Subject: Folding spraying drone for field crops

Hello,

We supply spraying equipment to a large tractor manufacturer, whose dealers now want a battery-powered spraying drone for farms too small or too wet for a boom sprayer. Plan for 20,000 a year. At our yearly talks the manufacturer always raises spare parts, so a damaged blade or arm must come off in the field with hand tools.

It has to carry 20 litres (20 kg) and spray at least 14 L/min, with the droplet size set in flight independently of the flow. The pilot must see how much liquid is left. Ready to fly with its battery and an empty tank, it should weigh 32 kg.

The farms already own our battery: 52.2 V, 15.5 Ah, 6.6 kg, 236 mm wide, 122 mm deep and 226 mm high without its handle. Its contacts face down under a head that overhangs one wide side. Hovering with a full tank should take no more than 5.8 kW.

Open, it must stand on a 3 m square mat. Folded, without tools, it must lie in a pickup bed 1.5 m long with 1.3 m between the wheel arches. The tank is filled from a bucket, so give us at least 90 mm of clear opening, and it must lift out for cleaning.

It works from 0 to 45 °C in dust, dusk and drifting chemicals, following the crop's height and seeing obstacles ahead and behind. It is hosed down every evening. Pilots land hard: allow for twice the full weight on the feet, with half of that sideways.

You build light machinery from your own castings, pressings and mouldings. Your largest die-casting cell takes a part of about 500 by 350 mm. You don't lay up composites, and your moulding shop runs no carbon-filled grades. Please work within that.

Regards,
Purchasing, spraying equipment

# The design

**What has to stay in the air**

The brief allows 32 kg dry. My running mass estimate is 36.5 kg, so I size for the worse figure: 56.5 kg at take-off, or 554 N. Four rotors then lift 139 N each in hover.

Disc area decides the power. At 1,270 mm a rotor covers 1.27 m², and the induced velocity is √(139 / (2 × 1.225 × 1.27)) = 6.7 m/s. That makes 930 W of ideal power; with a rotor efficiency near 0.7 and a drive efficiency near 0.9 it becomes 1.48 kW a rotor, 5.9 kW in all. One-metre rotors would need 1.27 times as much, 7.5 kW. The front motors stand 1,312 mm apart, which leaves about 45 mm between the front discs.

Six rotors could survive a motor failure and four can't. But an arm with its motor and controller comes to nearly 3 kg, and each is one more thing to fold. I stay with four, so a dead motor means a crash, a hazard that stays open until the buyer agrees to the distance below. The flight control therefore fences the machine into the field by satellite position, keeps it below 6 m and 7 m/s, and must brake the other rotors after a failure. At the motor's 16 N m a rotor (0.045 kg m², 2,400 rpm) still takes some 0.55 s to stop, but its fading thrust equals 0.15 s at full; with 0.05 s to notice the fault that makes 0.2 s, to be tested. In that time three rotors at full thrust can add 3 × 286 / 36.5 × 0.2 = 4.7 m/s to an empty machine. With its own 7 m/s that makes 11.7 m/s. Flight and slide together are longest when it is thrown upward at about 20°: it covers 2 m in those 0.2 s, flies about 17 m and, at a friction of 0.4, slides some 15 m further, 34 m in all. So the fence also keeps it 40 m from the pilot, and nobody else, in the field or beyond its edge, may be nearer than that; the handbook says so.

Hover takes about 7.7 N m a rotor at this mass (7.4 at 54 kg). A direct-drive outrunner of 59 rpm/V is rated at 10 N m and peaks at 16, where a rotor gives 286 N. Four give 1,144 N, twice the weight. A smaller motor with a gearbox would add a lubricated, sealed unit at each arm's end, so I leave the gears out. Two sealed 6002 bearings carry each rotor: the lower takes the thrust, and the upper floats on a wave spring.

**A frame with a hole in its middle**

The liquid is the only mass that changes, so it belongs between the rotors. Its centre lies about 25 mm ahead of the middle; 20 kg there is a trim moment of 5 N m, which the rotors can hold. The tank therefore hangs through the frame, with the battery behind it and most of the electronics in the nose.

A one-piece cast ring would be about 650 mm long, too big for the die-casting cell. I cast a front and a rear frame in A380, each about 450 mm wide and less than 260 long, and join them with two sawn 25 × 50 box beams. The beams' inner faces are 290 mm apart and the tank's belly is 276 wide.

At full thrust a front arm brings 286 N × 0.634 m = 181 N m into its fold, and a rear arm 286 N × 0.700 m = 200 N m. An open tray would twist under that, so a stamped belly plate closes the front frame from below and a lid closes each rear wing from above. Over a depth of 64 mm the moments become a pull of 2.8 kN in the belly plate and a push of 3.1 kN in a wing lid.

The battery slides into a well in the rear frame and stands on the wing lids. A square hook on a moulded leaf holds it, and a thumb pushes the leaf aside.

**Arms that fold past each other**

The arms are bought carbon tube, 45 × 2. At the mouth of a rear arm's root the moment is 286 N × 0.628 m = 180 N m; over a section modulus of 2,780 mm³ that is 65 MPa. The same tube in aluminium would add almost 0.9 kg over the four arms.

The front arms swing back 141° and the rear ones forward 138°. I cant the fold pins, 25° in front and 18.5° behind. The front motors then end about 220 mm higher and the rear ones about 190 mm lower, so the arms stow one above the other in moulded holders with rubber bumpers. The lances of the rear arms dip as they swing past the side; I estimate 19 mm between atomizer and ground at the lowest point, to be tried on a real floor.

A screwed collar would carry the fold well but is slow and can be left loose. I use a lever with a forged 7075 hook. It lifts a hardened catch pin against two stacks of disc springs and goes over centre, an index plunger locks it, and a Hall sensor reports it. I estimate 2.1 kN on a front hook at full thrust, and the factor of 1.5 usual in aircraft structures asks for 1.5 × 2.1 = 3.2 kN. Discs nested in pairs would hold only 2.2 kN, so I nest them in threes, which hold about 3.4 kN. The load must be measured before release, and the springs strengthened if it uses up the 6% in hand. On the way over centre they reach 4.0 kN. That puts about 250 MPa into the hook's neck, half its yield strength, and some 20 MPa into the seat's cast posts under the spring screws. With friction the lever takes about 190 N at its grip; whether pilots manage that every day is to be tried.

The seats and roots of the folds are die-cast, 80,000 of each a year. Their cheeks are milled and their pin bores reamed in line, because a fold needs better fits than a die gives.

**Blades and arm ends**

At 2,400 rpm a blade of about 0.2 kg, centred 0.29 m out, pulls with 3.7 kN. Just outside the root its section is about 160 mm², so the pull alone is 23 MPa. The blades are glass-filled nylon; a carbon-filled grade would be stiffer, but the shop doesn't run one. Each turns on a 10 mm shoulder bolt between two stamped plates, and a disc spring sets the friction.

The motor's four M6 bolts draw two moulded seat halves on to the tube. Nylon would creep under the bolts, so aluminium sleeves take their preload; being 0.4 mm shorter than the seat, they still let it grip. The speed controller hangs under the tube just inboard, in a finned casting, which keeps the phase leads short.

**From the tank to the crop**

The tank is blow-moulded HDPE and sits on two load cells, which weigh the liquid; a probe warns near the bottom. Two lock screws release it once the pumps are unclipped and the level probe is pulled out.

Hydraulic nozzles tie droplet size to pressure and so to flow. Spinning discs don't, so one hangs on a lance under each rear motor, in the downwash. A 76 mm disc at 10,000 rpm has a rim speed of 40 m/s. Throwing 8 L/min (0.133 kg/s) takes 0.133 × 40² = 213 W, or 0.20 N m, from a motor rated at 0.22.

A shaft seal would wear in abrasive suspensions. The two centrifugal pumps are driven by magnets through a plastic shell, so their only seals are still O-rings. They plug into a manifold under the tank.

**Seeing in dust**

Cameras fail in dust and dusk, so two rotating radars do the main work. The front one stands upright on the nose and scans the horizon. The rear one lies across between the legs and scans the ground and the air behind. Stereo cameras add detail in good light.

**Leads, hoses and building it**

Main leads run inside the side beams. Each arm's leads pass through the bore of its fold and lie in a loose coil in the tube, which gives the 105 mm that folding draws out. The spray hoses go the same way into the rear arms. Heavy leads end in lugs on M4 terminals.

The frame is bolted together first, then come legs, rear radar, holders, power board and load cells. Arms are built on the bench and pinned on. Nose boards and covers follow, then lids, tank, pumps, propellers and battery. In the field a blade comes off with one bolt, its nut held in the fan below. An arm comes off with its pin, with the plugs and lugs that lie under the covers, and on a rear arm with the hose.

**Check against the brief**

- 20 L: met; about 21 L to the filler's lip, of which some 0.3 L stays below the outlet.
- 32 kg dry: missed, at an estimated 36.5 kg. I put the castings at 8 to 9 kg in all, and they can't lose half of that. Beams, plates and mouldings must be lightened with them, each worked out against its load; if that doesn't yield the whole 4.5 kg, I'd ask the buyer what weight will do.
- 5.8 kW in hover: missed, at about 5.9 kW before the spray motors, and in the thinner air of a 45 °C day at 5.9 × √(318 / 288) = 6.2 kW. The extra mass causes it, and about 3 kg must come out: 6.2 × (53.5 / 56.5)^1.5 = 5.7 kW. That rests on assumed efficiencies, so a rotor's draw must be measured.
- 14 L/min: 16 expected, to be tested. Droplet size follows disc speed; the spectrum is to be tested.
- Liquid left: measured by weight and by probe; the pilot's display isn't in the model yet and must correct for acceleration.
- Battery: the well is 252 × 128 mm for its 236 × 122. Its contact layout, shoulders and catch groove are assumed, so the fit isn't shown until the buyer's drawing confirms them.
- 3 m mat: met, about 2.65 m over the rotor circles.
- Pickup bed: folding needs no tools. Length is about 1.1 m; width over the laid-back blades is roughly 1.1 m by layout, to be tried.
- Filler: met, 103 mm clear. The tank lifts out.
- Field repair with hand tools: met for blades and arms; the time is to be tested.
- Hard landing: not shown. The leg tube sees about 140 MPa if four legs share the load, but the sideways half can tip it all on to two: up to 280 MPa, over 6061-T6's yield of about 275. That case must be worked out, bolt holes included, and the 2 mm wall thickened if it fails; the cast sockets are to be tested.
- Heat, dust, drifting chemicals and hosing: to be tested. Windings are only coated and boards only varnished; what fails must be potted, and the PC-ABS covers need another plastic if solvents crack them.
- Height and obstacles: to be tested in flight.
- Shop limits: met; castings up to about 450 × 260 mm fit the 500 × 350 mm cell, the carbon tube is bought and no moulding is carbon-filled.

The other weak spots are the latch, whose load is only estimated and whose lever takes a hard push, the blades just outside their roots, where bending comes on top of the pull and fatigue is to be tested, the atomizer motor's margin of about 10%, the folded blades, which only friction holds, and the holders: a folded rear arm pulls on its bumpers with an estimated 48 N, and their grip is untested. Before release the blade's bending must be worked out, and its root thickened if needed; the atomizer needs a larger motor, and the folded parts straps, if tests use up their margins.

The model that follows doesn't have the lighter parts yet. I won't release it without the fence, nor have dies cut before the parts are lighter and the weight is settled with the buyer.

design.py (build123d, millimetres) builds the pieces and their assembly, and ends with product, the parts list, where each made piece names the folder of its shop programs. Its other words: bodies: what moves as one, the first standing still; joins: how the copies of a body hold; joints: a tree, each at 0 in the pose drawn; stops: copies that meet at the end of a range; followers: pushed along until they touch; springs: their two ends; cables: drawn only; order: each copy with the way it comes from, and how far; show: about six seconds of the product at work; bends: pressed aside as the other moves; limbs: a latch, tab or flap that bends as part of its piece; carries: the load of its use; yearly: how many are made in a year; spec: the ratings, loads, sizes and flows of such a product; drives: what moves each axis; tools: tool points with their payload; balances: it walks, flies, swims or balances. Part 1 of 5:

FILE: design.py
"""Folding 20 litre spraying quadcopter: arms open, blades spread, standing on its feet, nose toward -y."""

from collections import namedtuple
from functools import cache
from math import acos, asin, atan2, cos, degrees, radians, sin, sqrt, tan

from build123d import *


CUT = Mode.SUBTRACT
SIDES = (1, -1)  # the aircraft's left (+x), then its right
DRAFT, LEAST_DRAFT, SHUT_DRAFT = 1, 0.55, 3  # the last where the halves of a mould shut on each other
FINE_PITCH = 1.5  # of the threads on the mouldings, which are cut and not moulded
SHELL = 2.5  # wall of the moulded covers
COVE, RIB_COVE = 1.2, 0.6  # inside corners of the mouldings: between walls, and at the roots of ribs

# Frame. Its coordinates lie in the plane of the four folds, which dips toward the nose.
FRAME_HEIGHT, FRAME_DIP = 512, 9
FRAME = Pos(0, 0, FRAME_HEIGHT) * Rot(FRAME_DIP, 0, 0)
FRAME_HALF, FRAME_WALL, SEAT_WALL = 32, 3.5, 7
BEAM_X, BEAM_W, BEAM_H, BEAM_WEB, BEAM_FLANGE = 157.5, 25, 50, 3, 6
BEAM_FROM, BEAM_TO = -172, 118
End = namedtuple("End", "way hinge motor roll fold face wing tongue beam_screws knee rake socket leg_screws")  # face: the wall under a hinge seat, from latch to pin
FRONT = End(way=-1, hinge=(208, -244), motor=(656, -690, 460), roll=25, fold=141, face=(-55, 50), wing=-150, tongue=-108,
            beam_screws=(-162, -140, -118), knee=-398, rake=25, socket=85, leg_screws=((142, -208), (196, -186)))
REAR = End(way=1, hinge=(210, 176), motor=(682, 690, 551), roll=18.5, fold=138, face=(-61, 50), wing=64, tongue=53,
           beam_screws=(108, 86, 64), knee=391, rake=20, socket=66, leg_screws=((143, 232), (153, 174)))
ARMS = [(FRONT, 1), (FRONT, -1), (REAR, 1), (REAR, -1)]
ARM_NAMES = ["front left", "front right", "rear left", "rear right"]
NOSE_WALL_Y, WELL_X, WELL_Y, TAIL_Y = -340, 126, 230, 312
TOP_SCREWS = [(s * x, y) for s in SIDES for x, y in ((108, -246), (112, -166))]
BELLY_SCREWS = [(s * x, y) for s in SIDES for x, y in ((72, -329), (108, -234))]
FACE_SCREWS = [(s * 30, -5) for s in SIDES]  # x and z
DECK_HOLE, DECK_HOLE_D = (0, -240), 24
HOSE_PORT, HOSE_WAY = (200, REAR.wing, -11), (-0.35, 1, 0)
LID_T, LID_CORNER, WINDOW_CORNER, LID_BOSS, BOSS_CORE, BOSS_THREAD, WING_DRAIN = 2.5, 3, 8, 12, 8, 14, (176, 78)
# Screws of a wing lid and of the belly plate, each with the bearing of the wall that its boss is ribbed to, and the distance
LID_BOSSES = {(147.5, 221.5): (-14, 6), (164, 169): (47, 10), (206.5, 128.5): (47, 10), (215, 95): (-7, 9), (136, 101): (180, 8)}
PLATE_BOSSES = {(144, -256): (-70, 9), (214, -158): (90, 6), (130, -150): (90, 6), (45, -153): (90, 9)}
EDGE_BREAK = 0.3  # on the belly plate's cut edges
LID_SCREWS, PLATE_SCREWS = list(LID_BOSSES), list(PLATE_BOSSES)
BELLY_WINDOW = [(-96, -226), (96, -226), (96, -162), (-96, -162)]  # the distribution board goes in here
PACKER_SIZE, CROSS_WALL = (20, 60, FRAME_HALF - BEAM_H / 2), (96.5, 102)
TAIL_PORT = (120, 296)  # the rear radar's lead leaves here
HOLDER_SCREWS, HOLDER_DEPTH, HOLDER_WALL = ((188, 18), (208, 18)), 16, 4
PAD_X, PAD_D, PAD_H, PAD_STEM, PAD_GRIP = 17, 10, 7, 4, 3.3  # a bumper on each lip of a jaw stands PAD_GRIP into the tube's way

# Boards: length, width, centre in the frame
BOARD_T, BOARD_CORNER, BOARD_HOLE, BOARD_EDGE, BOARD_POST, PLUG_H = 1.6, 2, 3.2, 4.5, 8, 7
VOLTS, HOVER_AMPS, PHASE_AMPS = 52.2, 27, 62  # the battery; what one rotor draws from it with the tank full; in a winding at rated torque
Board = namedtuple("Board", "length width centre")
DISTRIBUTION = Board(160, 56, (0, -196))
FLIGHT = Board(90, 60, (52, -287))
SPRAY = Board(90, 60, (-52, -287))
POWER = Board(200, 60, (0, 270))
CONTROLLER = Board(106, 56, (-126, 0))  # its centre on the arm
DISTRIBUTION_RESTS = [(x, 0) for x in (-36, 36)]  # posts that bear the push on the plugs
CONNECTOR_SCREWS = [(sx * 38, sy * 22) for sx in SIDES for sy in SIDES]  # they hold the battery socket to the frame, through the power board
RADIO_AT, RADIO_SIZE, RADIO_PITCH = (80, -292), (60, 56, 18), 66  # the vision module, in a like case, stands opposite

# Arm fold. Its coordinates: z out along the arm, x toward the pin, y along the pin.
TUBE_D, TUBE_WALL = 45, 2
JAW_HALF, JAW_WALL, JAW_LIP = TUBE_D / 2 - PAD_GRIP + PAD_H, 4.4, 24
HINGE_SIDE, HINGE_CORNER = 62, 16
SEAT_DEPTH, SEAT_FLOOR, SEAT_PITCH, SEAT_BORE = 28, 6, 34, 25
ROOT_LENGTH, ROOT_FLOOR, ROOT_D, ROOT_BOLT = 72, 15, 54, 56
PIN_X, PIN_D, LUG_R, KNUCKLE, FORK = 42, 10, 10.5, 44, 60
FORK_GAP = KNUCKLE + 2.1  # two bush flanges and 0.1 of play
LATCH_X, LATCH_Z, CATCH_Z, CATCH_D, CATCH_L = -47, 14, -7, 10, 60
PAST_CENTRE = 2.5  # the catch lies so much nearer the tube than the lever's pin: springs and flight load pull the lever shut
CATCH_X = LATCH_X + PAST_CENTRE
CATCH_LIFT, CATCH_FLAT, FLAT_FROM = 0.45, 1.5, 16  # the shut hook lifts the catch so far off its rest; its flats, from the axis and from the middle
STACK_Y, STACK_SETS, STACK_H, STACK_SCREW_L = 23, 4, 8.85, 20  # a stack of disc springs, 9.6 high when free, presses on each end of the catch
STACK_FOOT = CATCH_Z + CATCH_FLAT + STACK_H - STACK_SCREW_L
RIM_RELIEF, RIM_BEARS_TO = 0.5, -10  # a seat's rim bears only on the latch's side
LEVER_T, LEVER_GAP, LEVER_FORK, LEVER_BACK, LEVER_OPEN, LEVER_PIN_D = 12, 13.7, 25, 19, 33, 6
PLUNGER_OUT, PLUNGER_D, PLUNGER_TRAVEL, EAR_TOP = 14, 4, 4, 36  # the safety catch, from the lever's pin
LATCH_MAGNET, SENSOR_XY, SENSOR_SIZE = (4, 2), (-35, 8.6), (8, 3, 11)
CUTTER_D = 10  # the end mill that trues the lugs
Cheek = namedtuple("Cheek", "y out x0 x1 floor")  # a milled face at y that looks toward out
SEAT_CHEEKS = [Cheek(s * w / 2, s * out, x0, 62, -12.5) for s in SIDES for w, out, x0 in ((FORK_GAP, -1, 31), (FORK, 1, 31))]
ROOT_CHEEKS = [Cheek(s * w / 2, s * out, x0, x1, floor) for s in SIDES for w, out, x0, x1, floor in (
    (KNUCKLE, 1, 31, 62, 27), (LEVER_GAP, -1, LATCH_X - 18, -31, EAR_TOP + 1), (LEVER_FORK, 1, LATCH_X - 18, -36, EAR_TOP + 1))]

# Arm end. Its coordinates: x out along the tube, z up the rotor's axis.
TUBE_END, TUBE_SLOT, TUBE_SLOT_X, SLOT_CORNER = 44, (72, 26), -116, 6
CLAMP_L, CLAMP_W, CLAMP_H, CLAMP_WALL, CLAMP_GAP, BOLT_SINK, SLEEVE_D = 84, 76, 35, 3, 1, 1, 10
CLAMP_NIP = 0.4  # the sleeves are this much shorter than the motor seat, so the bolts squeeze it on the tube
SLEEVE_L = 2 * CLAMP_H - BOLT_SINK - CLAMP_NIP
MOTOR_BOLTS = [(sx * 24, sy * 30) for sx in SIDES for sy in SIDES]
PEG_X, PEG_D = -30, 10  # a peg on each half of the seat keys it to the tube
PHASE_X, PHASE_SLOT = 32.5, (10, 20)
COVER_BACK, COVER_TIP, COVER_R, COVER_LOW, COVER_BELT, COVER_TOP = -63, 81, 57, -45, 10, 50
COVER_SCREW, COVER_WALL = (-13, 16), 2
FOOT_D, FOOT_TOP, TOWER_D = 100, 50, 40
STATOR_D, STATOR_H, STATOR_Z, SLOTS, POLES = 100, 28, 54, 36, 42
BEARING_BORE, BEARING_D, BEARING_W, BEARING_SPLIT = 15, 32, 9, 20.4  # 6002
BEARING_Z, BEARING_SEATS = (47, 74), (BEARING_D - 0.015, BEARING_D + 0.015)  # the lower one M7, the upper one H7
WAVE_H, SPACER_D = 1.2, 19  # the wave spring as fitted, and the sleeve between the inner rings
BELL_D, BELL_BORE, BELL_LOW, BELL_Z, BELL_TOP, SPIGOT_L = 108, 104.4, 52, 87, 90, 4
FAN_D, FAN_TOP, FAN_VANES, VANE_T = 128, 100, 24, 1.2
HUB_SCREWS = [(sx * 19, sy * 19) for sx in SIDES for sy in SIDES]
PLATE_T, BLADE_ROOT_T, BLADE_ROOT_W, WASHER_T, PIVOT_R, ROTOR_D = 4, 10, 36, 0.5, 42, 1270
PIVOT_D, PIVOT_BUSH_D, PIVOT_SPRING_H, PILOT_D = 10, 12, 1, 20
HUB_GAP = BLADE_ROOT_T + 2 * WASHER_T + PIVOT_SPRING_H
BLADE_Z = FAN_TOP + PLATE_T + WASHER_T + BLADE_ROOT_T / 2
HUB_TOP = FAN_TOP + 2 * PLATE_T + HUB_GAP
# Blade: distance from the pivot, leading edge, chord, twist, thickness
BLADE_ROWS = [(22, 16, 32, 0, 5.8), (40, 18, 39, 4, 5.8), (70, 24, 60, 13, 5.8), (120, 32, 88, 19, 5.8), (190, 34, 96, 16, 5.6), (280, 31, 87, 13, 5.2),
              (380, 26, 73, 10, 4.5), (480, 20, 58, 8, 3.6), (550, 13, 43, 7, 2.8), (ROTOR_D / 2 - PIVOT_R, 0, 22, 7, 2)]
BLADE_WEB = 5
BLADE_LAND = 1  # the blunt edges that the mould's parting runs in
ROTOR_HANDS = (-1, 1, 1, -1)  # 1 turns anticlockwise, seen from above
ROTOR_ANGLES = (-57, 108, -20, -70)  # of the blades, from the arm
ESC_L, ESC_W, ESC_TOP, ESC_WEB, ESC_LOW, ESC_FIN = 122, 70, -3, -26, -45, 5
ESC_X, ESC_BOARD_Z, ESC_SCREW, ESC_VENT = CONTROLLER.centre[0], -29.5, (-150, -37), (-93, -19)
ESC_FLOOR, ESC_GASKET, ESC_GASKET_GAP, BOOT_WALL, BOOT_GRIP = -24, 1.5, 1, 1.4, 0.25
FET_X, FET_Y, FET_H = (13, 25.5, 38), 11.5, 2.3  # the bridge's three legs and two rows on the board
SINK_SIZE, SINK_GAP = (36, 9), 1  # the case's rib under each row
BAND_X, BAND_SCREW_Y, BAND_RAIL, BAND_WINDOW, BAND_SPINE, BAND_WALL = (-178, -74), 29, 7, 94, 12, 2
LENS_X, LENS_SIZE = -170, (22, 50, 8)

# Lance and atomizer, in the arm end's coordinates
STEM_D, STEM_THREAD, STEM_LOW, STEM_TOP = 30, 24, -85, -27
HEAD_TILT = 12
HEAD = Pos(-19, 0, -214) * Rot(0, -HEAD_TILT, 0)  # z up the atomizer's axis, from its flange
HEAD_D, HEAD_FLOOR, HEAD_LOW, HEAD_FLANGE = 46, -58, -80, 3.6
HEAD_SCREWS, VALVE_X, FEED_Z = [(22, s * 22) for s in SIDES], 44, -69
DISC_D, DISC_Z, DISC_RIBS = 76, -87, 24

# Landing gear. A hoop's coordinates: x aft, y up its plane.
LEG_D, LEG_WALL, LEG_BEND, TRACK, SKID_Z, LEG_LEAN = 22, 2, 45, 438, 15, 6.2
SKID = [(-252, 0), (-170, 77), (188, 77), (268, 0)]
FEET, FOOT_L = (-292, 306), 34
LEG_SIDE, TIES_UP = LEG_D / 2 + 2.5, (290, 410)  # the rear radar's lead runs down the left rear leg
SOCKET_GRIP, SOCKET_D, SOCKET_FLANGE, SOCKET_BOLT = 46, 30, 6, 18
BAR_D, BAR_WALL, BAR_UP, BAR_HALF = 16, 1.5, 199, 184
TEE_WALL, TEE_WEB, TEE_REACH, TEE_BAR_BOLT, TEE_WEB_BOLTS = 3, 4, 49, 39, ((21, 19), (18, -19))

# Radars: z along the axis, from the mounting face
RADAR_D, RADAR_BASE, DOME_D, DOME_H, POT_D, POT_H = 110, 28, 105, 124, 62, 26
RADAR_SCREWS = [(44 * cos(radians(a)), 44 * sin(radians(a))) for a in (30, 150, 270)]
SCANNER_SCREWS = [(s * 18, 0) for s in SIDES]
FRONT_RADAR = Pos(0, -297, 558)
REAR_RADAR_X, RADAR_DROP, EYE_D, EYE_L = 86, 78, 23, 14

# Nose, in the frame's coordinates: the centres of its rounded corners, left side only
NOSE_R, NOSE_SPLIT, NOSE_SEAM, NOSE_NOTCH, NOSE_TOP, NOSE_BELLY = 8, -350, 3, -287, 74, -88
NOSE = [(48, -394, 38), (48, -388, -32), (48, -384, 62), (48, -368, -79), (128, -362, -79), (136, -374, 63), (140, -376, 4),
        (141, -348, 4), (137, -348, 66), (129, -348, -80), (143, -280, 4), (139, -280, 66), (131, -280, -80),
        (95, -152, 66), (96, -150, 4), (92, -152, -40)]
NOSE_CHEEK = [(52, -388, 44), (52, -382, -34), (79, -407, 40), (81, -398, -38), (136, -388, 40), (129, -381, -38),
              (86, -378, -74), (124, -370, -74), (60, -360, 50), (137, -360, 44), (130, -360, -40), (70, -360, -76), (125, -360, -76)]
NOSE_RIDGE = [(90, -398, 50), (90, -391, 30), (90, -378, 61), (90, -375, 30)]  # runs across the face between the lamps, with a crease under it
NOSE_HAUNCH = [(126, -300, 58), (128, -302, 20), (148, -222, 63), (140, -155, 61), (175, -204, 38), (175, -160, 38), (176, -205, 20), (176, -154, 20)]
POD_R, CREASE, HAUNCH_CREASE = 6, 1, 0.8  # the pods' edges, and the creases where one bulge of the nose meets another
LAMP_AT, LAMP_WAY, LAMP_PITCH, LAMP_D, BEZEL = (106, -413, 52), (0.34, -0.94, 0), 32, 22, (62, 28, 3)
BROW_AT, BROW_WAY = (64, -368, 86), (0.15, -0.96, 0.22)
CHIN_AT, CHIN_WAY, VISOR_OUT, VISOR_RAKE = (105, -398, -69), (0.1, -0.9, -0.42), 4, 14
LIGHT_Z, LIGHT_PITCH, LIGHT_SIZE, EYE_BORE = -70, 72, (112, 18, 7), 12
GIMBAL_AT, GIMBAL_SCREWS, GIMBAL_PORT = (0, -371, -118), [(s * 30, -310) for s in SIDES], (0, -300)
ROD_AT, ROD_L, PUCK_AT = (105, -324), 76, (102, -290)
BLOCK_AT, BLOCK_SIZE = (150, -320, -19), (54, 40, 34)

# Tank, in the product's coordinates: the centres of its rounded corners, left side only
TANK_R, TANK_WALL, TANK_SEAM, SHOULDER_Z, SHOULDER_RISE = 12, 2.5, -48, 566, 0.1
TANK_PLAN = [(92, -118), (180, -98), (182, TANK_SEAM), (179, 28), (150, 58)]
TANK_TOP = [(90, -117, 652), (179, -93, 654), (181, TANK_SEAM, 658), (178, 28, 652), (148, 56, 652),
            (116, -84, 682), (124, TANK_SEAM, 686), (116, 34, 683)]
SUMP = [(58, -98, 262), (85, 45, 341), (66, -116, 322), (116, TANK_SEAM, 295)]
TANK_BELLY = [*SUMP, (121, -106, 322), (126, TANK_SEAM, 322), (125, -24, 330), (90, 53, 380), (66, -116, 470),
              (66, -112, 590), (121, -100, 590), (121, -108, 470), (126, TANK_SEAM, 590), (125, -14, 590), (100, 53, 590)]
TANK_GROOVE = [(8, -133, 270), (8, -133, 440), (30, -146, 250), (30, -146, 460)]
FILLER_TILT = 10
FILLER = Pos(106, TANK_SEAM, 703) * Rot(0, FILLER_TILT, 0)
NECK_D, NECK_H, NECK_PITCH, CAP_D, CAP_LOW, CAP_SEAL, CAP_PLAY = 108, 24, 3, 122, 10, 3, 0.9
LEVEL_AT, LEVEL_D, LEVEL_HOLE, LEVEL_LIP = (46, -114, 274), 12, 16, 1.5
PROBE_D, PROBE_L = 8, 80  # the level probe ends beside the outlet, and falls dry before the pumps draw air
CELL_Y, CELL_L, CELL_H, CELL_PORT, CELL_FIXED, CELL_LIVE = 11, 80, 14, 26, (18, 33), (-18, -33)
# A keel under each shoulder hangs in its saddle's pocket, and a screw's tip stands over the keel's step
KEEL_R, KEEL = 8, [(x + out, y, z) for x in (108, 164) for out, y, z in ((0, TANK_SEAM, 543.5), (-0.5, -64, 544), (4, -43, 575), (4.2, TANK_SEAM, 575), (3.5, -70, 575))]
KEEL_LOCK, KEEL_STEP = (184, -56, 548.3), (162, 545.5)  # a lock screw lies over the step on each keel

# Pumps: z out along the pump's axis from the middle, y toward the tank
PUMP_NEAR, PUMP_DROP, OUTLET_D, OUTLET_SEAL = (0, -12, 250), 40, 32, 1.6
FLANGE_D, FLANGE_H, FLANGE_T = 68, 10, 4  # the tank's welded flange, and the thickness of the manifold's
FLANGE_SCREWS = [(28.5 * cos(radians(a)), 28.5 * sin(radians(a))) for a in (60, 120, 240, 300)]
MANIFOLD_D, MANIFOLD_LOW, PORT_Z, PORT_D, PORT_BORE = 40, -34, 35.5, 32, 24
PORT_MOUTH = 25.2  # wider than the O-ring, which so passes the clip's slots untouched
PORT_RING, PORT_CLIP, CLIP_WIRE = (23, 2.7, 20.8), (30, 2.7, 21), 2.5  # the grooves in a pump's spigot: place, width and root
VOLUTE_Z, VOLUTE_D, CASING_D, CASING_TOP, SPOUT_Y, SPOUT_L = 48, 44, 52, 56, 16, 46
CAN_FLANGE, CAN_D, CAN_TOP, SPINDLE_D, SPINDLE_L, SPINDLE_COLLAR = 3, 27, 82, 4, 36, 46.8
SPINDLE_PLAY = 0.3  # between the spindle's collar and the casing's spider
LEAD_IN, LEAD_ANGLE, CAN_RING, CAN_SPIGOT = 1.8, 20, 2.8, 4.2  # the casing's mouth, to ISO 3601-2; how deep the O-ring and the spigot's end lie in it
PUMP_SCREWS = [(29 * cos(radians(a)), 29 * sin(radians(a))) for a in (60, 120, 240, 300)]
PUMP_FLANGE_Z, PUMP_END = 106, 151
HOSE_D, BARB_D = 10, 9
RAIL_Y, RAIL_W, RAIL_T, METER_SIZE, METER_PITCH = REAR.beam_screws[1], 20, 4, (110, 28, 44), 70

# Battery, in the frame's coordinates
PACK_HALF, PACK_FROM, PACK_TO, PACK_LOW, PACK_TOP = 118, 104, 226, -108, 118
PACK_Y, CATCH_LEVEL, SOCKET_SIZE, TAIL_TOP = (PACK_FROM + PACK_TO) / 2, 94, (90, 24, 69), 48
PACK_PLAY, PACK_HOOK, CATCH_TOP, LEAF_T = 0.7, 4.2, 134, 3  # at each guide; how far the catch's hook stands out; its thumb tab; its leaf
GASKET_SIZE, GASKET_T, GASKET_GAP, SOCKET_EAR, HOOD_SCREWS = (100, 34), 3, 2, 4, [(s * 55, 0) for s in SIDES]
GUIDE_W, GUIDE_SCREW_X, GUIDE_SCREWS = 60, 22, (-20, 18)


# ---------------------------------------------------------------- places

def sided(point, side):
    return Vector(side * point[0], *point[1:])


def both(points):
    """The points of the left side, and their mirror images."""
    return [(s * p[0], *p[1:]) for s in SIDES for p in points]


def spot(place, *point):
    return (place * Pos(*point)).position


def way(place, *direction):
    return spot(place, *direction) - place.position


def facing(point, direction, across=None):
    """A place at point whose z is direction, and whose x lies nearest to across."""
    z = Vector(direction).normalized()
    x = Vector(across or ((1, 0, 0) if abs(z.X) < 0.9 else (0, 1, 0)))
    return Plane(point, x - z * x.dot(z), z).location


def facet(corners, radius, near, outward):
    """The place nearest to near on the flat that three rounded corners span."""
    a, b, c = map(Vector, corners)
    normal = (b - a).cross(c - a).normalized()
    normal *= 1 if normal.dot(Vector(outward)) > 0 else -1
    return facing(Vector(near) + normal * ((a - Vector(near)).dot(normal) + radius), normal)


def tip_place(end, side):
    out = (sided(end.motor, side) - spot(FRAME, *sided(end.hinge, side))).normalized()
    return Plane(sided(end.motor, side), out, Vector(0, 0, 1) - out * out.Z).location


def hinge_place(end, side):
    tip = tip_place(end, side)
    toward_pin = way(tip, 0, side * cos(radians(end.roll)), sin(radians(end.roll))) * -end.way
    return Plane(spot(FRAME, *sided(end.hinge, side)), toward_pin, way(tip, 1, 0, 0)).location


def arm_length(end):
    return (tip_place(end, 1).position - hinge_place(end, 1).position).length


def seat_place(end, side):
    """The wall that a hinge seat is bolted to, in the frame."""
    return FRAME.inverse() * hinge_place(end, side) * Pos(0, 0, -SEAT_DEPTH)


HOLDER = Pos(0, REAR.wing, FRAME_HALF) * Rot(90 + DRAFT, 0, 0) * Pos(0, -FRAME_HALF, 0)  # the rear wings' front wall, in the frame


def hoop_place(side):
    lean = radians(LEG_LEAN)
    return Plane((side * TRACK / 2, 0, SKID_Z), (0, 1, 0), (cos(lean), 0, side * sin(lean))).location


def on_leg(end, length):
    """A point of the hoop, so far up a leg from its knee."""
    return Vector(end.knee - end.way * length * sin(radians(end.rake)), length * cos(radians(end.rake)))


def underside(end):
    """The level in the frame that a leg's socket is screwed against."""
    return -FRAME_HALF - (LID_T if end is FRONT else 0)


def leg_length(end):
    """From the knee to the frame's underside."""
    low, high = (spot(FRAME.inverse() * hoop_place(1), *on_leg(end, k)).Z for k in (0, 1))
    return (underside(end) - low) / (high - low)


def socket_place(end, side):
    """z runs down the leg from the frame's underside, x outward."""
    return hoop_place(side) * Plane(on_leg(end, leg_length(end)), (0, 0, side), on_leg(end, 0) - on_leg(end, 1)).location


BAR_ON_HOOP = on_leg(REAR, BAR_UP / cos(radians(REAR.rake)))
BAR_AT = spot(hoop_place(1), *BAR_ON_HOOP)
TEE_SKEW = degrees(asin(sin(radians(LEG_LEAN)) * cos(radians(REAR.rake))))


def tee_place(side):
    inward, up = Vector(-side, 0, 0), way(socket_place(REAR, side), 0, 0, -1)
    return Plane(sided(tuple(BAR_AT), side), inward, inward.cross(up)).location


REAR_RADAR = Plane((REAR_RADAR_X, BAR_AT.Y, BAR_AT.Z - RADAR_DROP), (0, -1, 0), (-1, 0, 0)).location
OUTLET = facet([*both(SUMP[:1]), SUMP[1]], TANK_R, PUMP_NEAR, (0, 0, -1))
MANIFOLD = OUTLET * Pos(0, 0, PUMP_DROP) * Rot(180, 0, 0)  # z toward the tank
LEVEL = facet([*both(SUMP[:1]), SUMP[2]], TANK_R, LEVEL_AT, (0, -1, 0))
LIGHT = facet([*both(NOSE[1:2]), NOSE[3]], NOSE_R, (0, -380, LIGHT_Z), (0, -1, 0))
LAMPS, BROWS, CHINS = ([facing(sided(at, s), sided(to, s)) for s in SIDES] for at, to in ((LAMP_AT, LAMP_WAY), (BROW_AT, BROW_WAY), (CHIN_AT, CHIN_WAY)))
BLOCKS = [facet([sided(NOSE[k], s) for k in (7, 9, 10)], NOSE_R, sided(BLOCK_AT, s), (s, 0, 0)) for s in SIDES]
FLIP = Rot(180, 0, 0)
ALONG_X, ALONG_Y = Rot(0, 90, 0), Rot(-90, 0, 0)  # these turn z onto x and onto y


def board_holes(board, centre=None):
    x, y = centre or board.centre
    return [(x + sx * (board.length / 2 - BOARD_EDGE), y + sy * (board.width / 2 - BOARD_EDGE)) for sx in SIDES for sy in SIDES]


def slope(length, angle=DRAFT):
    return length * tan(radians(angle))


# ---------------------------------------------------------------- features

def turned(profile, at=Location()):
    """A profile of (r, z) revolved about z; a third number rounds that corner."""
    with BuildPart() as feature:
        with BuildSketch(Plane.XZ) as section:
            Polygon(*[p[:2] for p in profile], align=None)
            for r, z, radius in (p for p in profile if len(p) == 3):
                fillet(section.vertices().sort_by_distance((r, z, 0))[0], radius)
        revolve(axis=Axis.Z)
    return at * feature.part


def rod(d, z0, z1, at=Location(), bore=0):
    return turned([(bore / 2, z0), (d / 2, z0), (d / 2, z1), (bore / 2, z1)], at)


def post(d, z0, z1, at=Location(), draft=DRAFT):
    """A boss or core pin, d across at z0, that narrows toward z1."""
    return turned([(0, z0), (d / 2, z0), (d / 2 - slope(abs(z1 - z0), draft), z1), (0, z1)], at)


def posts(d, z0, z1, spots, draft=DRAFT):
    return [post(d, z0, z1, Pos(*p), draft) for p in spots]


def oblong(length, width, x=0, y=0):
    return [(x + sx * length / 2, y + sy * width / 2) for sx, sy in ((-1, -1), (1, -1), (1, 1), (-1, 1))]


def moved_in(corners, amounts):
    """The outline with each side, from corner k to the next, moved inward by its amount."""
    points = [Vector(*p) for p in corners]
    following = points[1:] + points[:1]
    turn = 1 if sum(a.cross(b).Z for a, b in zip(points, following)) > 0 else -1
    normals = [Vector(0, 0, turn).cross(b - a).normalized() for a, b in zip(points, following)]
    result = []
    for k, p in enumerate(points):
        m, n, a, b = normals[k - 1], normals[k], amounts[k - 1], amounts[k]
        result.append((p.X + (a * n.Y - b * m.Y) / m.cross(n).Z, p.Y + (b * m.X - a * n.X) / m.cross(n).Z))
    return result


def edges_at(body, z):
    """The edges that lie wholly at that level."""
    return body.edges().filter_by(lambda edge: all(abs((edge @ k).Z - z) < 0.001 for k in (0, 0.4, 1)))


def sharp_edges(body, least=40):
    """The edges where two faces meet at so many degrees or more."""
    normals = {}
    for face in body.faces():
        for edge in face.edges():
            normals.setdefault(edge, []).append(face.normal_at(edge @ 0.5))
    return ShapeList(edge for edge, pair in normals.items() if pair[0].get_angle(pair[-1]) > least)


def pad(corners, z0, z1, radius=0, draft=DRAFT, inset=0, at=Location(), shift=(0, 0), cove=0):
    """An outline with round corners, drawn from z0 to z1 with draft; draft and inset may be given side by side; cove rounds the edge at z1."""
    drafts, insets = ([v] * len(corners) if not isinstance(v, list) else v for v in (draft, inset))
    with BuildPart() as feature:
        for z, offset_by in ((z0, (0, 0)), (z1, shift)):
            with BuildSketch(Plane((*offset_by, z))) as section:
                Polygon(*moved_in(corners, [i + slope(abs(z - z0), d) for i, d in zip(insets, drafts)]), align=None)
                if radius:
                    fillet(section.vertices(), radius)
        loft(ruled=True)
        if cove:
            fillet(edges_at(feature, z1), cove)
    return at * feature.part


def gate_pad(r, z, width, at=Location(), height=3):
    """A flat on the rim of a casting or moulding, where its gate is trimmed off."""
    return pad(oblong(2, width, r - 0.9), z, z + height, draft=LEAST_DRAFT, at=at)


def block(x, y, z, at=Location()):
    """A box between two values along each axis."""
    return at * Solid.make_box(*(abs(b - a) for a, b in (x, y, z)), Plane((min(x), min(y), min(z))))


def pebble(centres, radius):
    """The faceted body with round edges that balls of that radius span."""
    with BuildPart() as feature:
        ConvexPolyhedron([tuple(p) for p in centres])
        offset(amount=radius, kind=Kind.ARC)
    return feature.part


def blended(bodies, radius):
    """Smooth bodies as one, with the creases between them rounded to that radius, if any."""
    with BuildPart() as feature:
        add(bodies[0])
        for body in bodies[1:]:
            add(body)
            if radius:
                fillet(sharp_edges(feature, 1), radius)
    return feature.part


# A drilled hole starts at a place and runs down its z; tap is the thread's size, ream the finished bore, pitch that of a fine thread.
Drilling = namedtuple("Drilling", "place d depth tap tap_depth ream pitch", defaults=(0, 0, 0, 0))
TAP_DRILL = {3: 2.5, 4: 3.3, 5: 4.2, 6: 5}


def tapped(place, size, length):
    return Drilling(place, TAP_DRILL[size], length + size / 2, size, length)


def reamed(place, d, depth):
    return Drilling(place, round(d - 0.25, 1), depth, ream=d)


def bores(holes):
    """What the drills, taps and reamers take away."""
    cuts = []
    for hole in holes:
        r = (hole.ream or hole.d) / 2
        mouth = [(hole.tap / 2, 1), (hole.tap / 2, -hole.tap_depth), (r, -hole.tap_depth)] if hole.tap else [(r, 1)]
        cuts.append(turned([(0, 1), *mouth, (r, -hole.depth), (0, -hole.depth - 0.3 * hole.d)], hole.place))
    return cuts


# ---------------------------------------------------------------- frame

def seat_edge(end):
    """The two ends of the wall under the left hinge seat, on the frame's rim: the latch's side first."""
    seat = seat_place(end, 1)
    out = way(seat, 0, 0, 1)
    level = Vector(0, 0, -end.way).cross(out).normalized()
    up = out.cross(level)
    middle = seat.position + up * ((end.way * FRAME_HALF - seat.position.Z) / up.Z)
    return [tuple(middle + level * k)[:2] for k in end.face]


def frame_outline(end):
    wing = [*seat_edge(end), (222, end.wing), (177, end.wing), (177, end.tongue), (138, end.tongue)]
    if end is FRONT:
        half = [(98, NOSE_WALL_Y), (125, -316), (125, -272), *wing, (138, -142)]
    else:
        half = [(132, TAIL_Y), (156, 290), (156, 226), *wing, (138, 84), (WELL_X, 98), (WELL_X, WELL_Y)]
    return half + [(-x, y) for x, y in reversed(half)]


def beam_notches(end):
    """The beams enter here. The die shuts on the tongues' leaning ends."""
    rim, floor = end.way * FRAME_HALF, -end.way * BEAM_H / 2
    return [pad(oblong(BEAM_W + 3, 18, s * BEAM_X, end.tongue + end.way), rim, floor) for s in SIDES]


def tray_body(end, seat_wall, wall):
    """A frame's outside, or what lies so far within its walls; those under the hinge seats lean with the arms."""
    outline, rim = frame_outline(end), end.way * FRAME_HALF
    first = outline.index(seat_edge(end)[0])
    seats = [k in (first, len(outline) - first - 2) for k in range(len(outline))]
    tongues = [a[1] == b[1] == end.tongue for a, b in zip(outline, outline[1:] + outline[:1])]
    lean = degrees(asin(abs(way(seat_place(end, 1), 0, 0, 1).Z)))
    drafts = [lean if seat else SHUT_DRAFT if tongue else DRAFT for seat, tongue in zip(seats, tongues)]
    return pad(outline, rim, end.way * wall - rim, 3 if wall else 4, drafts, [seat_wall if seat else wall for seat in seats])


def frame_tray(end, bosses):
    """What both end frames share: a tray with thick walls under the hinge seats, pads for the beams, and ribbed bosses from floor to rim."""
    rim = end.way * FRAME_HALF
    floor, meet = -rim + end.way * FRAME_WALL, rim - end.way * BOSS_THREAD
    with BuildPart() as tray:
        add(tray_body(end, 0, 0))
        with BuildPart(mode=CUT):
            add(tray_body(end, SEAT_WALL, FRAME_WALL))
            for (x, y), (toward, reach) in bosses.items():
                rib = oblong(reach + LID_BOSS / 2, LID_BOSS, (reach - LID_BOSS / 2) / 2)
                add([pad(rib, floor, rim, 2, LEAST_DRAFT, at=Pos(s * x, y) * Rot(0, 0, 90 - s * (90 - toward))) for s in SIDES], mode=CUT)
        add([pad(oblong(20, 59, s * BEAM_X, end.beam_screws[1] + end.way), floor, -end.way * BEAM_H / 2, 2, 3) for s in SIDES])
        add([*beam_notches(end), *posts(4.5, rim, meet, both(bosses), 2)], mode=CUT)
        add(posts(BOSS_CORE, -rim, meet, both(bosses)), mode=CUT)
    return tray.part


def frame_holes(end):
    holes = []
    for s in SIDES:
        holes += [Drilling(seat_place(end, s), SEAT_BORE, SEAT_WALL + 1)]
        holes += [tapped(seat_place(end, s) * Pos(*p), 5, SEAT_WALL + 2) for p in oblong(SEAT_PITCH, SEAT_PITCH)]
        holes += [Drilling(facing((s * BEAM_X, y, -end.way * FRAME_HALF), (0, 0, -end.way)), 5.5, 9) for y in end.beam_screws]
        holes += [tapped(Pos(s * x, y, -FRAME_HALF) * FLIP, 6, 17.5) for x, y in end.leg_screws]
    return holes


NOSE_POSTS = [p for board in (DISTRIBUTION, FLIGHT, SPRAY) for p in board_holes(board)]
BOARD_Z = FRAME_HALF - FRAME_WALL - BOARD_POST
RADIO_SCREWS = [(RADIO_AT[0], RADIO_AT[1] + s * RADIO_PITCH / 2) for s in SIDES]
TAIL_SCREWS = [(s * 141, 272) for s in SIDES]
CONNECTOR_POSTS = [(x, POWER.centre[1] + y) for x, y in CONNECTOR_SCREWS]
HOSE_HOLES = [Drilling(facing(sided(HOSE_PORT, s), -sided(HOSE_WAY, s)) * Pos(0, 0, 5), 22, 17) for s in SIDES]
TAIL_HOLE, DECK_PORT = Drilling(Pos(*TAIL_PORT, -FRAME_HALF) * FLIP, 14, 5), Drilling(Pos(*DECK_HOLE, FRAME_HALF), DECK_HOLE_D, 5)
CELL_HOLE = Drilling(facing((-BEAM_W / 2, CELL_Y + CELL_PORT, 0), (-1, 0, 0)), 14, BEAM_WEB + 2)  # in the inner web; the load cell's plug passes it
FRONT_FRAME_HOLES = [
    *frame_holes(FRONT),
    *[tapped(Pos(x, y, BOARD_Z) * FLIP, 3, 6) for x, y in NOSE_POSTS],
    *[tapped(Pos(x, y, FRAME_HALF), 4, 9) for x, y in TOP_SCREWS + both(RADIO_SCREWS)],
    *[tapped(Pos(x, y, -FRAME_HALF) * FLIP, 4, 10) for x, y in BELLY_SCREWS],
    *[tapped(Pos(x, y, -FRAME_HALF) * FLIP, 6, BOSS_THREAD) for x, y in both(PLATE_SCREWS)],
    *[Drilling(facing((x, NOSE_WALL_Y, z), (0, -1, 0)), 6.6, 5) for x, z in FACE_SCREWS],
    DECK_PORT]
REAR_FRAME_HOLES = [
    *frame_holes(REAR),
    *[tapped(HOLDER * Pos(x, y), 4, 9) for x, y in both(HOLDER_SCREWS)],
    *[tapped(Pos(x, y, -BOARD_Z), 3, 6) for x, y in board_holes(POWER)],
    *[tapped(Pos(x, y, FRAME_HALF), 4, 10) for x, y in TAIL_SCREWS],
    *[tapped(Pos(x, y, FRAME_HALF), 6, BOSS_THREAD) for x, y in both(LID_SCREWS)],
    *[tapped(Pos(x, y, -BOARD_Z), 4, 7.5) for x, y in CONNECTOR_POSTS],
    *[Drilling(Pos(x, y, -FRAME_HALF) * FLIP, 5, 4) for x, y in both([WING_DRAIN])],
    *[tapped(facing((s * WELL_X, PACK_Y - GUIDE_SCREW_X, z), (-s, 0, 0)), 4, 9) for s in SIDES for z in GUIDE_SCREWS],
    *HOSE_HOLES, TAIL_HOLE]


def make_front_frame(machined=True):
    """Die casting; the boards hang under its deck, and the belly plate shuts it into a box from fold to fold."""
    floor = FRAME_HALF - FRAME_WALL
    with BuildPart() as frame:
        add(frame_tray(FRONT, PLATE_BOSSES))
        with BuildPart():
            add([pad(oblong(20, 6, 10), floor, -FRAME_HALF, draft=LEAST_DRAFT, at=Pos(sided(FRONT.leg_screws[1], s)) * Rot(0, 0, 45 * s - 90)) for s in SIDES])
            add(tray_body(FRONT, SEAT_WALL / 2, FRAME_WALL / 2), mode=Mode.INTERSECT)
        add(posts(7.5, floor, BOARD_Z, NOSE_POSTS + [(x, DISTRIBUTION.centre[1] + y) for x, y in DISTRIBUTION_RESTS], 2))
        add(posts(9, floor, floor - 4, TOP_SCREWS + both(RADIO_SCREWS), 3))
        add(posts(15, floor, -FRAME_HALF, both(FRONT.leg_screws)))
        add(posts(9.2, floor, -FRAME_HALF, BELLY_SCREWS, LEAST_DRAFT))
        add([*posts(9, FRAME_HALF, -17, both(FRONT.leg_screws), 1.5), *posts(4.5, -FRAME_HALF, -19, both(FRONT.leg_screws), 2)], mode=CUT)
        add([pad(oblong(3, 192, s * 24, -241), floor, floor - 4, draft=3) for s in SIDES])
        if machined:
            add(bores(FRONT_FRAME_HOLES), mode=CUT)
    return frame.part


def make_rear_frame(machined=True):
    """Die casting; it rings the battery's well and holds the power board, and a lid shuts each wing into a box."""
    floor = FRAME_WALL - FRAME_HALF
    with BuildPart() as frame:
        add(frame_tray(REAR, LID_BOSSES))
        add(pad(oblong(2 * WELL_X + 7, CROSS_WALL[1] - CROSS_WALL[0], 0, sum(CROSS_WALL) / 2), FRAME_HALF, -FRAME_HALF))
        add([*posts(7.5, floor, -BOARD_Z, board_holes(POWER), 2), *posts(8.6, floor, -BOARD_Z, CONNECTOR_POSTS, 2)])
        add(posts(13, floor, floor + 9, both(REAR.leg_screws), 2))
        add(posts(4.5, -FRAME_HALF, -19, both(REAR.leg_screws), 2), mode=CUT)
        add(posts(9.2, floor, FRAME_HALF, TAIL_SCREWS, LEAST_DRAFT))
        add([pad(oblong(10, 5, x, REAR.wing + 4.5), floor, y + 6) for x, y in both(HOLDER_SCREWS)])
        add([pad(oblong(5, 10, s * (WELL_X + 4.5), PACK_Y - GUIDE_SCREW_X), floor, GUIDE_SCREWS[1] + 6) for s in SIDES])
        if machined:
            add(bores(REAR_FRAME_HOLES), mode=CUT)
    return frame.part


BEAM_HOLES = [*[tapped(facing((0, y, s * BEAM_H / 2), (0, 0, s)), 5, 8) for s in SIDES for y in FRONT.beam_screws + REAR.beam_screws],
              *[tapped(facing((0, CELL_Y + y, s * BEAM_H / 2), (0, 0, s)), 4, 8) for s in SIDES for y in CELL_FIXED], CELL_HOLE]


def make_side_beam():
    """Extruded box with thick flanges for the threads; the main leads run inside it; turned over for the right side."""
    with BuildPart() as beam:
        with BuildSketch(Plane.XZ.offset(-BEAM_TO)):
            RectangleRounded(BEAM_W, BEAM_H, 2)
            RectangleRounded(BEAM_W - 2 * BEAM_WEB, BEAM_H - 2 * BEAM_FLANGE, 2, mode=CUT)
        extrude(amount=BEAM_TO - BEAM_FROM)
        add(bores(BEAM_HOLES), mode=CUT)
    return beam.part


RAIL_HALF = BEAM_X + 10
RAIL_HOLES = [Drilling(Pos(s * x, 0, RAIL_T), d, RAIL_T + 1) for s in SIDES for x, d in ((BEAM_X, 5.5), (METER_PITCH / 2, 4.5))]


def make_meter_rail():
    """Ties the rear frame's tongues together and carries the flow meter"""
    with BuildPart() as rail:
        with BuildSketch():
            Rectangle(2 * RAIL_HALF, RAIL_W)
        extrude(amount=RAIL_T)
        add(bores(RAIL_HOLES), mode=CUT)
    return rail.part


def holder_jaw(end, side):
    """Place and radius of the jaw that takes that folded arm, in the holder's coordinates; x points out of its mouth."""
    hinge = (FRAME * HOLDER).inverse() * hinge_place(end, side)
    centres = []
    for angle in (end.fold - 3, end.fold):
        folded = hinge * Pos(PIN_X, 0, 0) * Rot(0, angle, 0) * Pos(-PIN_X, 0, 0)
        along = way(folded, 0, 0, 1)
        centres.append(folded.position + along * ((HOLDER_DEPTH / 2 - folded.position.Z) / along.Z))
    slant = acos(abs(along.Z))
    place = facing((centres[1].X, centres[1].Y, 0), (0, 0, 1), tuple(centres[0] - centres[1]))
    return place, TUBE_D / 2 / cos(slant) + HOLDER_DEPTH / 2 * tan(slant) + slope(HOLDER_DEPTH)


def holder_pad_places(end, side):
    """The bumpers on a jaw's two lips, which the tube is pushed past; z points across the mouth."""
    jaw, _ = holder_jaw(end, side)
    return [jaw * facing((PAD_X, s * (JAW_HALF - slope(HOLDER_DEPTH / 2)), HOLDER_DEPTH / 2), (0, -s, slope(1))) for s in SIDES]


def make_arm_holder(side):
    """Its upper jaw takes the folded front arm, its lower jaw the rear arm."""
    jaws = [holder_jaw(end, 1) for end in (FRONT, REAR)]
    (ux, uy, _), (lx, ly, _) = (jaw.position for jaw, _ in jaws)
    strut = [(181, 9), (226, 9), (lx - 27, ly + 4), (lx - 4, ly + 30), (ux + 6, uy - 29), (ux - 27, uy + 6), (181, 30)]
    with BuildPart() as holder:
        add(pad(strut, 0, HOLDER_DEPTH - 4, 3))
        add(pad(strut, HOLDER_DEPTH - 4, HOLDER_WALL, 1, inset=2.5), mode=CUT)
        for jaw, r in jaws:
            mouth = oblong(90, 2 * JAW_HALF, 45 - r)
            with BuildPart():
                add(pad(mouth, 0, HOLDER_DEPTH, JAW_HALF + JAW_WALL - 3, inset=-JAW_WALL, at=jaw))
                add(pad(mouth, 0, HOLDER_WALL, JAW_HALF + 7, inset=-10, at=jaw))
                add(pad(oblong(90, 90, JAW_LIP + 45), HOLDER_DEPTH, 0, at=jaw), mode=CUT)
            add(pad(mouth, HOLDER_DEPTH, 0, JAW_HALF - 3, at=jaw), mode=CUT)
            add(pad(oblong(PAD_STEM + 0.3, 2 * JAW_HALF + 12, PAD_X), HOLDER_DEPTH, (HOLDER_DEPTH - PAD_STEM) / 2 - 0.1, at=jaw), mode=CUT)  # for the bumpers' stems
        add(posts(4.6, HOLDER_WALL, 0, HOLDER_SCREWS), mode=CUT)
        if side < 0:
            mirror(about=Plane.YZ, mode=Mode.REPLACE)
    return holder.part


def lid_outline():
    corners = [(159, WELL_Y), *seat_edge(REAR), (222, REAR.wing), (177, REAR.wing), (177, REAR.tongue), (138, REAR.tongue), (138, 84), (WELL_X, 98), (WELL_X, WELL_Y)]
    return moved_in(corners, [0.8] * len(corners))[::-1]


def belly_outline():
    half = [(100, -252), *frame_outline(FRONT)[2:10]]
    corners = half + [(-x, y) for x, y in reversed(half)]
    return moved_in(corners, [0.8] * len(corners))


LID_HOLES = [*[(6.4, p) for p in LID_SCREWS], *[(5.3, (BEAM_X, y)) for y in REAR.beam_screws]]
BELLY_HOLES = [*[(6.4, p) for p in both([*PLATE_SCREWS, *FRONT.leg_screws])], *[(5.3, (s * BEAM_X, y)) for s in SIDES for y in FRONT.beam_screws],
               *[(15, p) for p in BELLY_SCREWS[1::2]]]


def closing_plate(outline, holes, window=None):
    with BuildPart() as plate:
        with BuildSketch():
            Polygon(*outline, align=None)
            fillet(vertices(), LID_CORNER)
            for d, centre in holes:
                with Locations(centre):
                    Circle(d / 2, mode=CUT)
        extrude(amount=LID_T)
        if window:
            add(pad(window, 0, LID_T, WINDOW_CORNER, 0), mode=CUT)
    return plate.part


def make_wing_lid():
    """Screwed to a rear wing and its beam, it carries the arm's moment and the battery's shoulder; turned over for the right side"""
    return closing_plate(lid_outline(), LID_HOLES)


def make_belly_plate():
    """Screwed under the front frame and both beams, it takes the pull of the front arms' moments"""
    return closing_plate(belly_outline(), BELLY_HOLES, BELLY_WINDOW)


PACKER_HOLES = [Drilling(Pos(0, y - RAIL_Y, PACKER_SIZE[2]), 5.5, PACKER_SIZE[2] + 1) for y in REAR.beam_screws]


def make_beam_packer():
    """Lies between a beam's flange and the lid or belly plate"""
    with BuildPart() as packer:
        Box(*PACKER_SIZE, align=(Align.CENTER, Align.CENTER, Align.MIN))
        add(bores(PACKER_HOLES), mode=CUT)
    return packer.part


def tail_window():
    return pad(oblong(SOCKET_SIZE[0] + 2, SOCKET_SIZE[1] + 2, *POWER.centre), TAIL_TOP, TAIL_TOP - SHELL, 3)


def make_rear_cover():
    """Lid of the power board's bay"""
    half = [(133, TAIL_Y + 1), (157, 291), (157, WELL_Y)]
    outline = half + [(-x, y) for x, y in reversed(half)]
    leans = [20, 3, 3, 3, 20, 25]
    with BuildPart() as cover:
        add(pad(outline, FRAME_HALF, TAIL_TOP, 8, leans))
        fillet(cover.edges().group_by(Axis.Z)[-1], 3)
        add(pad(outline, FRAME_HALF, TAIL_TOP - SHELL, 5.5, leans, SHELL), mode=CUT)
        add(posts(14, TAIL_TOP - 1, FRAME_HALF, TAIL_SCREWS))
        fillet(edges_at(cover, TAIL_TOP - SHELL), COVE)
        add(gate_pad(-WELL_Y, FRAME_HALF, 10, Rot(0, 0, -90)))
        add(posts(9.5, TAIL_TOP, FRAME_HALF + SHELL, TAIL_SCREWS), mode=CUT)
        add(posts(4.6, FRAME_HALF + SHELL, FRAME_HALF, TAIL_SCREWS), mode=CUT)
        add([tail_window(), *posts(4.6, TAIL_TOP, TAIL_TOP - SHELL, [(x, POWER.centre[1] + y) for x, y in HOOD_SCREWS])], mode=CUT)
    return cover.part


GUIDE_BACK = Plane(Pos(0, FRAME_HALF, 0) * Rot(DRAFT, 0, 0))  # it lies on the drafted wall of the well
GUIDE_T, LEAF_ROOT, CATCH_BEND = WELL_X - PACK_HALF - PACK_PLAY, FRAME_HALF + 21, 5.5  # pushed at its end, the leaf turns about a point a third of the way up


def leaf_relief():
    """The room behind the catch's leaf, which lies close to the pack so that a pull on its hook doesn't bend it open."""
    return pad(oblong(GUIDE_W + 10, CATCH_TOP, 0, FRAME_HALF - 6 + CATCH_TOP / 2), -3, GUIDE_T - LEAF_T, draft=[45, 5, 5, 5])


def make_battery_guide(catch=False):
    """y is up and z toward the battery. The left one is the catch: its square hook springs into the pack's groove, and a thumb pushes it out again."""
    low, high = PACK_LOW, CATCH_TOP if catch else 80
    outline = oblong(GUIDE_W, high - low, 0, (high + low) / 2)
    with BuildPart() as guide:
        add(pad(outline, -3, GUIDE_T, 4, [DRAFT, DRAFT, 45, DRAFT]))
        split(bisect_by=GUIDE_BACK)
        for y0, y1 in ((low + 3, -58), (-55, -3), (0, FRAME_HALF - 5 if catch else high - 11.5)):
            add(pad(oblong(GUIDE_W - 6, y1 - y0, 0, (y0 + y1) / 2), GUIDE_T, 1 if y1 < -10 else 3, 2), mode=CUT)
        if catch:
            add(pad(oblong(30, 11, 0, CATCH_LEVEL + 5.5), GUIDE_T, GUIDE_T + PACK_HOOK, draft=[LEAST_DRAFT, 3, 62, 3]))
            add([leaf_relief(), pad(oblong(25, 3.5, 0, CATCH_LEVEL + 4.5), 0, GUIDE_T, 1)], mode=CUT)
        add(posts(4.8, 3, -3, [(s * GUIDE_SCREW_X, y) for s in SIDES for y in GUIDE_SCREWS]), mode=CUT)
    return guide.part


def gasket(outside, inside, thickness):
    with BuildPart() as foam:
        with BuildSketch():
            RectangleRounded(*outside, 3)
            RectangleRounded(*inside, 3, mode=CUT)
        extrude(amount=thickness)
    return foam.part

def make_socket_gasket():
    """Seals the rear cover's window on the battery socket's shoulder"""
    return gasket(GASKET_SIZE, SOCKET_SIZE[:2], GASKET_T)


SADDLE = Pos(0, CELL_Y + sum(CELL_LIVE) / 2, BEAM_H / 2 + CELL_H)  # in the frame, less the beam's x
SADDLE_SCREWS = [(0, y - sum(CELL_LIVE) / 2) for y in CELL_LIVE]


def shoulder_z(y):
    return SHOULDER_Z + SHOULDER_RISE * abs(y - TANK_SEAM)


SADDLE_LOCK = facing(spot((FRAME * Pos(BEAM_X, 0) * SADDLE).inverse(), *KEEL_LOCK), (1, 0, 0))


def saddle_lock(side):
    return facing(sided(tuple(SADDLE_LOCK.position), side), (side, 0, 0))


def saddle_pin(side):
    """The core for the lock screw's insert."""
    return post(6.1 + 2 * slope(40, LEAST_DRAFT), 40, -12, saddle_lock(side), LEAST_DRAFT)


def saddle_pocket(side):
    """It clears the keel by 0.7 fore and aft, and by 1 at the cheek."""
    with BuildPart() as pocket:
        add(pad([(side * x, y) for x, y in ((-14, -52), (14.4, -52), (14.4, -21.8), (-14, -21.8))], -9.5, 30, 2, [-2, -7, -18, -2]))
        fillet(pocket.edges().group_by(Axis.Z)[0], COVE)
    return pocket.part


def saddle_foot(side):
    """What hangs under the saddle's face, round the pocket. The mould shuts on its leaning side."""
    return pad(oblong(31, 40.5, side * 5, -35.75), 0, -12, 3, [4, 4, 18, 4])


def make_tank_saddle(side):
    """Sits on a load cell: the tank's shoulder lies in its V, and its pocket and cheek hold the keel"""
    drop = TANK_R * sqrt(1 + SHOULDER_RISE ** 2)
    vee = [(y, shoulder_z(y) - drop) for y in (-110, TANK_SEAM, 40)] + [(40, 620), (-110, 620)]
    face, lock, _ = SADDLE_LOCK.position
    with BuildPart() as saddle:
        add([pad(oblong(31, 88, side * 5, -12), 0, 24, 3), saddle_foot(side)])
        add([pad(oblong(10, 12, side * (face - 5), lock), 0, z, 1, LEAST_DRAFT) for z in (24, -1.5)])
        add([pad(oblong(24.5, 41.5, side * 5, 8), 24, 3, 1.5, cove=1), saddle_pocket(side)], mode=CUT)
        add(pad(vee, -40, 40, draft=0, at=(FRAME * SADDLE).inverse() * Plane.YZ.location), mode=CUT)
        add([*posts(4.6, 3, 0, SADDLE_SCREWS), saddle_pin(side)], mode=CUT)
    return saddle.part


# ---------------------------------------------------------------- landing gear

def hoop_corners():
    front, rear = (tuple(on_leg(end, leg_length(end) - end.socket + SOCKET_GRIP))[:2] for end in (FRONT, REAR))
    return [front, (FRONT.knee, 0), *SKID, (REAR.knee, 0), rear]


HOOP_HOLES = [*[Drilling(Pos(on_leg(end, leg_length(end) - end.socket + SOCKET_BOLT)) * Pos(0, 0, LEG_D / 2), 5.2, LEG_D + 1) for end in (FRONT, REAR)],
              *[Drilling(Pos(x, 0, LEG_D / 2), 4.2, LEG_D + 1) for x in FEET],
              Drilling(Pos(BAR_ON_HOOP) * Rot(0, 0, REAR.rake) * Pos(LEG_D / 2, 0) * ALONG_X, 5.2, LEG_D + 1)]


def make_landing_hoop():
    with BuildPart() as hoop:
        with BuildLine() as path:
            FilletPolyline(*hoop_corners(), radius=LEG_BEND)
        with BuildSketch(Plane(path.wire() @ 0, x_dir=(0, 0, 1), z_dir=path.wire() % 0)):
            with Locations(Rot(0, 0, 90)):
                Circle(LEG_D / 2)
                Circle(LEG_D / 2 - LEG_WALL, mode=CUT)
        sweep(path=path.wire())
        add(bores(HOOP_HOLES), mode=CUT)
    return hoop.part


def socket_flange(end, side):
    """The frame's underside, in the socket's coordinates."""
    return socket_place(end, side).inverse() * FRAME * Pos(0, 0, underside(end))


def socket_holes(end, side):
    return [*[Drilling(socket_flange(end, side) * Pos(side * x, y), 6.6, SOCKET_FLANGE + 0.5) for x, y in end.leg_screws],
            Drilling(Pos(SOCKET_D / 2 + 0.5, 0, end.socket - SOCKET_BOLT) * ALONG_X, 5.2, SOCKET_D + 2)]


def make_leg_socket(end, side, machined=True):
    flange, floor = socket_flange(end, side), end.socket - SOCKET_GRIP
    down = way(flange.inverse(), 0, 0, 1)
    outline = [(130, -208), (152, -238), (179.5, -233), (212, -189), (190, -171), (156, -172)] if end is FRONT else \
        [(133, 243), (139, 198), (146, 161), (182, 182), (192, 208), (178, 233)]
    with BuildPart() as socket:
        add(turned([(0, -24), (25, -24), (SOCKET_D / 2 + slope(30), end.socket - 30), (SOCKET_D / 2, end.socket, 1), (0, end.socket)]))
        split(bisect_by=Plane(flange), keep=Keep.BOTTOM)
        add(pad([(side * x, y) for x, y in outline], 0, -SOCKET_FLANGE, 7, 1.5, at=flange, shift=tuple(down * (-SOCKET_FLANGE / down.Z))[:2]))
        add(turned([(0, -24), (19, -24), (12, floor - 4, 2), (0, floor - 4)]), mode=CUT)
        add(turned([(0, floor), (LEG_D / 2 + 0.05, floor), (LEG_D / 2 + 0.55, end.socket - 1), (LEG_D / 2 + 1.4, end.socket), (0, end.socket)]), mode=CUT)
        if machined:
            add(bores(socket_holes(end, side)), mode=CUT)
    return socket.part


def foot_pin():
    return rod(4.2, -20, 20, ALONG_Y)


def make_foot():
    """Rubber shoe under a skid."""
    with BuildPart() as foot:
        with BuildSketch(Plane.YZ):
            with Locations((0, -3.5)):
                Rectangle(LEG_D + 6, 2 * SKID_Z - 7)
            fillet(vertices().group_by(Axis.Y)[0], 11)
            with Locations((0, 10)):
                SlotCenterToCenter(20, LEG_D, rotation=90, mode=CUT)
        extrude(amount=FOOT_L / 2, both=True)
        add(pad(oblong(FOOT_L, 60), -SKID_Z - 1, 9, draft=12, inset=-2.5), mode=Mode.INTERSECT)
        add(foot_pin(), mode=CUT)
    return foot.part


EYE_BOLTS_X = (REAR_RADAR_X + EYE_L / 2 + 1, REAR_RADAR_X - RADAR_BASE - DOME_H - EYE_L / 2 - 1)
BAR_HOLES = [*[Drilling(facing((x, -BAR_D / 2, 0), (0, -1, 0)), 4.2, BAR_D + 1) for x in EYE_BOLTS_X],
             *[Drilling(Pos(0, -BAR_AT.Y, -BAR_AT.Z) * tee_place(s) * Pos(TEE_BAR_BOLT, 0, BAR_D / 2), 4.2, BAR_D + 1) for s in SIDES]]


def make_crossbar():
    with BuildPart() as bar:
        with BuildSketch(Plane.YZ):
            Circle(BAR_D / 2)
            Circle(BAR_D / 2 - BAR_WALL, mode=CUT)
        extrude(amount=BAR_HALF, both=True)
        add(bores(BAR_HOLES), mode=CUT)
    return bar.part


TEE_GATE_Y = (BAR_D + TEE_WALL) / 2 - 0.2


def tee_tubes():
    return [rod(LEG_D, -34, 34, Rot(0, 0, -TEE_SKEW) * ALONG_Y), rod(BAR_D, 0, TEE_REACH + 1.5, ALONG_X * Rot(0, 0, 90))]


def tee_pins(hand):
    return posts(4.7, 0, hand * 16, [(0, 0), (TEE_BAR_BOLT, 0), *TEE_WEB_BOLTS], 0.6)


def make_tee_half(hand):
    with BuildPart() as tee:
        add(turned([(0, -31), (LEG_D / 2 + TEE_WALL, -29), (LEG_D / 2 + TEE_WALL, 29), (0, 31)], Rot(0, 0, -TEE_SKEW) * ALONG_Y))
        add(turned([(0, 0), (BAR_D / 2 + TEE_WALL, 0), (BAR_D / 2 + TEE_WALL, TEE_REACH), (0, TEE_REACH + 0.5)], ALONG_X * Rot(0, 0, 90)))
        split(bisect_by=Plane.XY, keep=Keep.TOP if hand > 0 else Keep.BOTTOM)
        add(pad([(3, -27), (21, -27), (38, -6), (38, 6), (24, 26), (7, 26)], 0, hand * TEE_WEB, 4, 2))
        add(gate_pad(TEE_REACH + 0.1, 0, 2, Pos(0, TEE_GATE_Y), 3 * hand))
        add(tee_tubes(), mode=CUT)
        add(tee_pins(hand), mode=CUT)
    return tee.part


# ---------------------------------------------------------------- radars

RADAR_BASE_HOLES = [*[tapped(Pos(x, y) * FLIP, 4, 12) for x, y in RADAR_SCREWS],
                    *[Drilling(Pos(x, y, -POT_H) * FLIP, 3.4, 4) for x, y in SCANNER_SCREWS], Drilling(Pos(0, 0, -POT_H) * FLIP, 14, 4)]
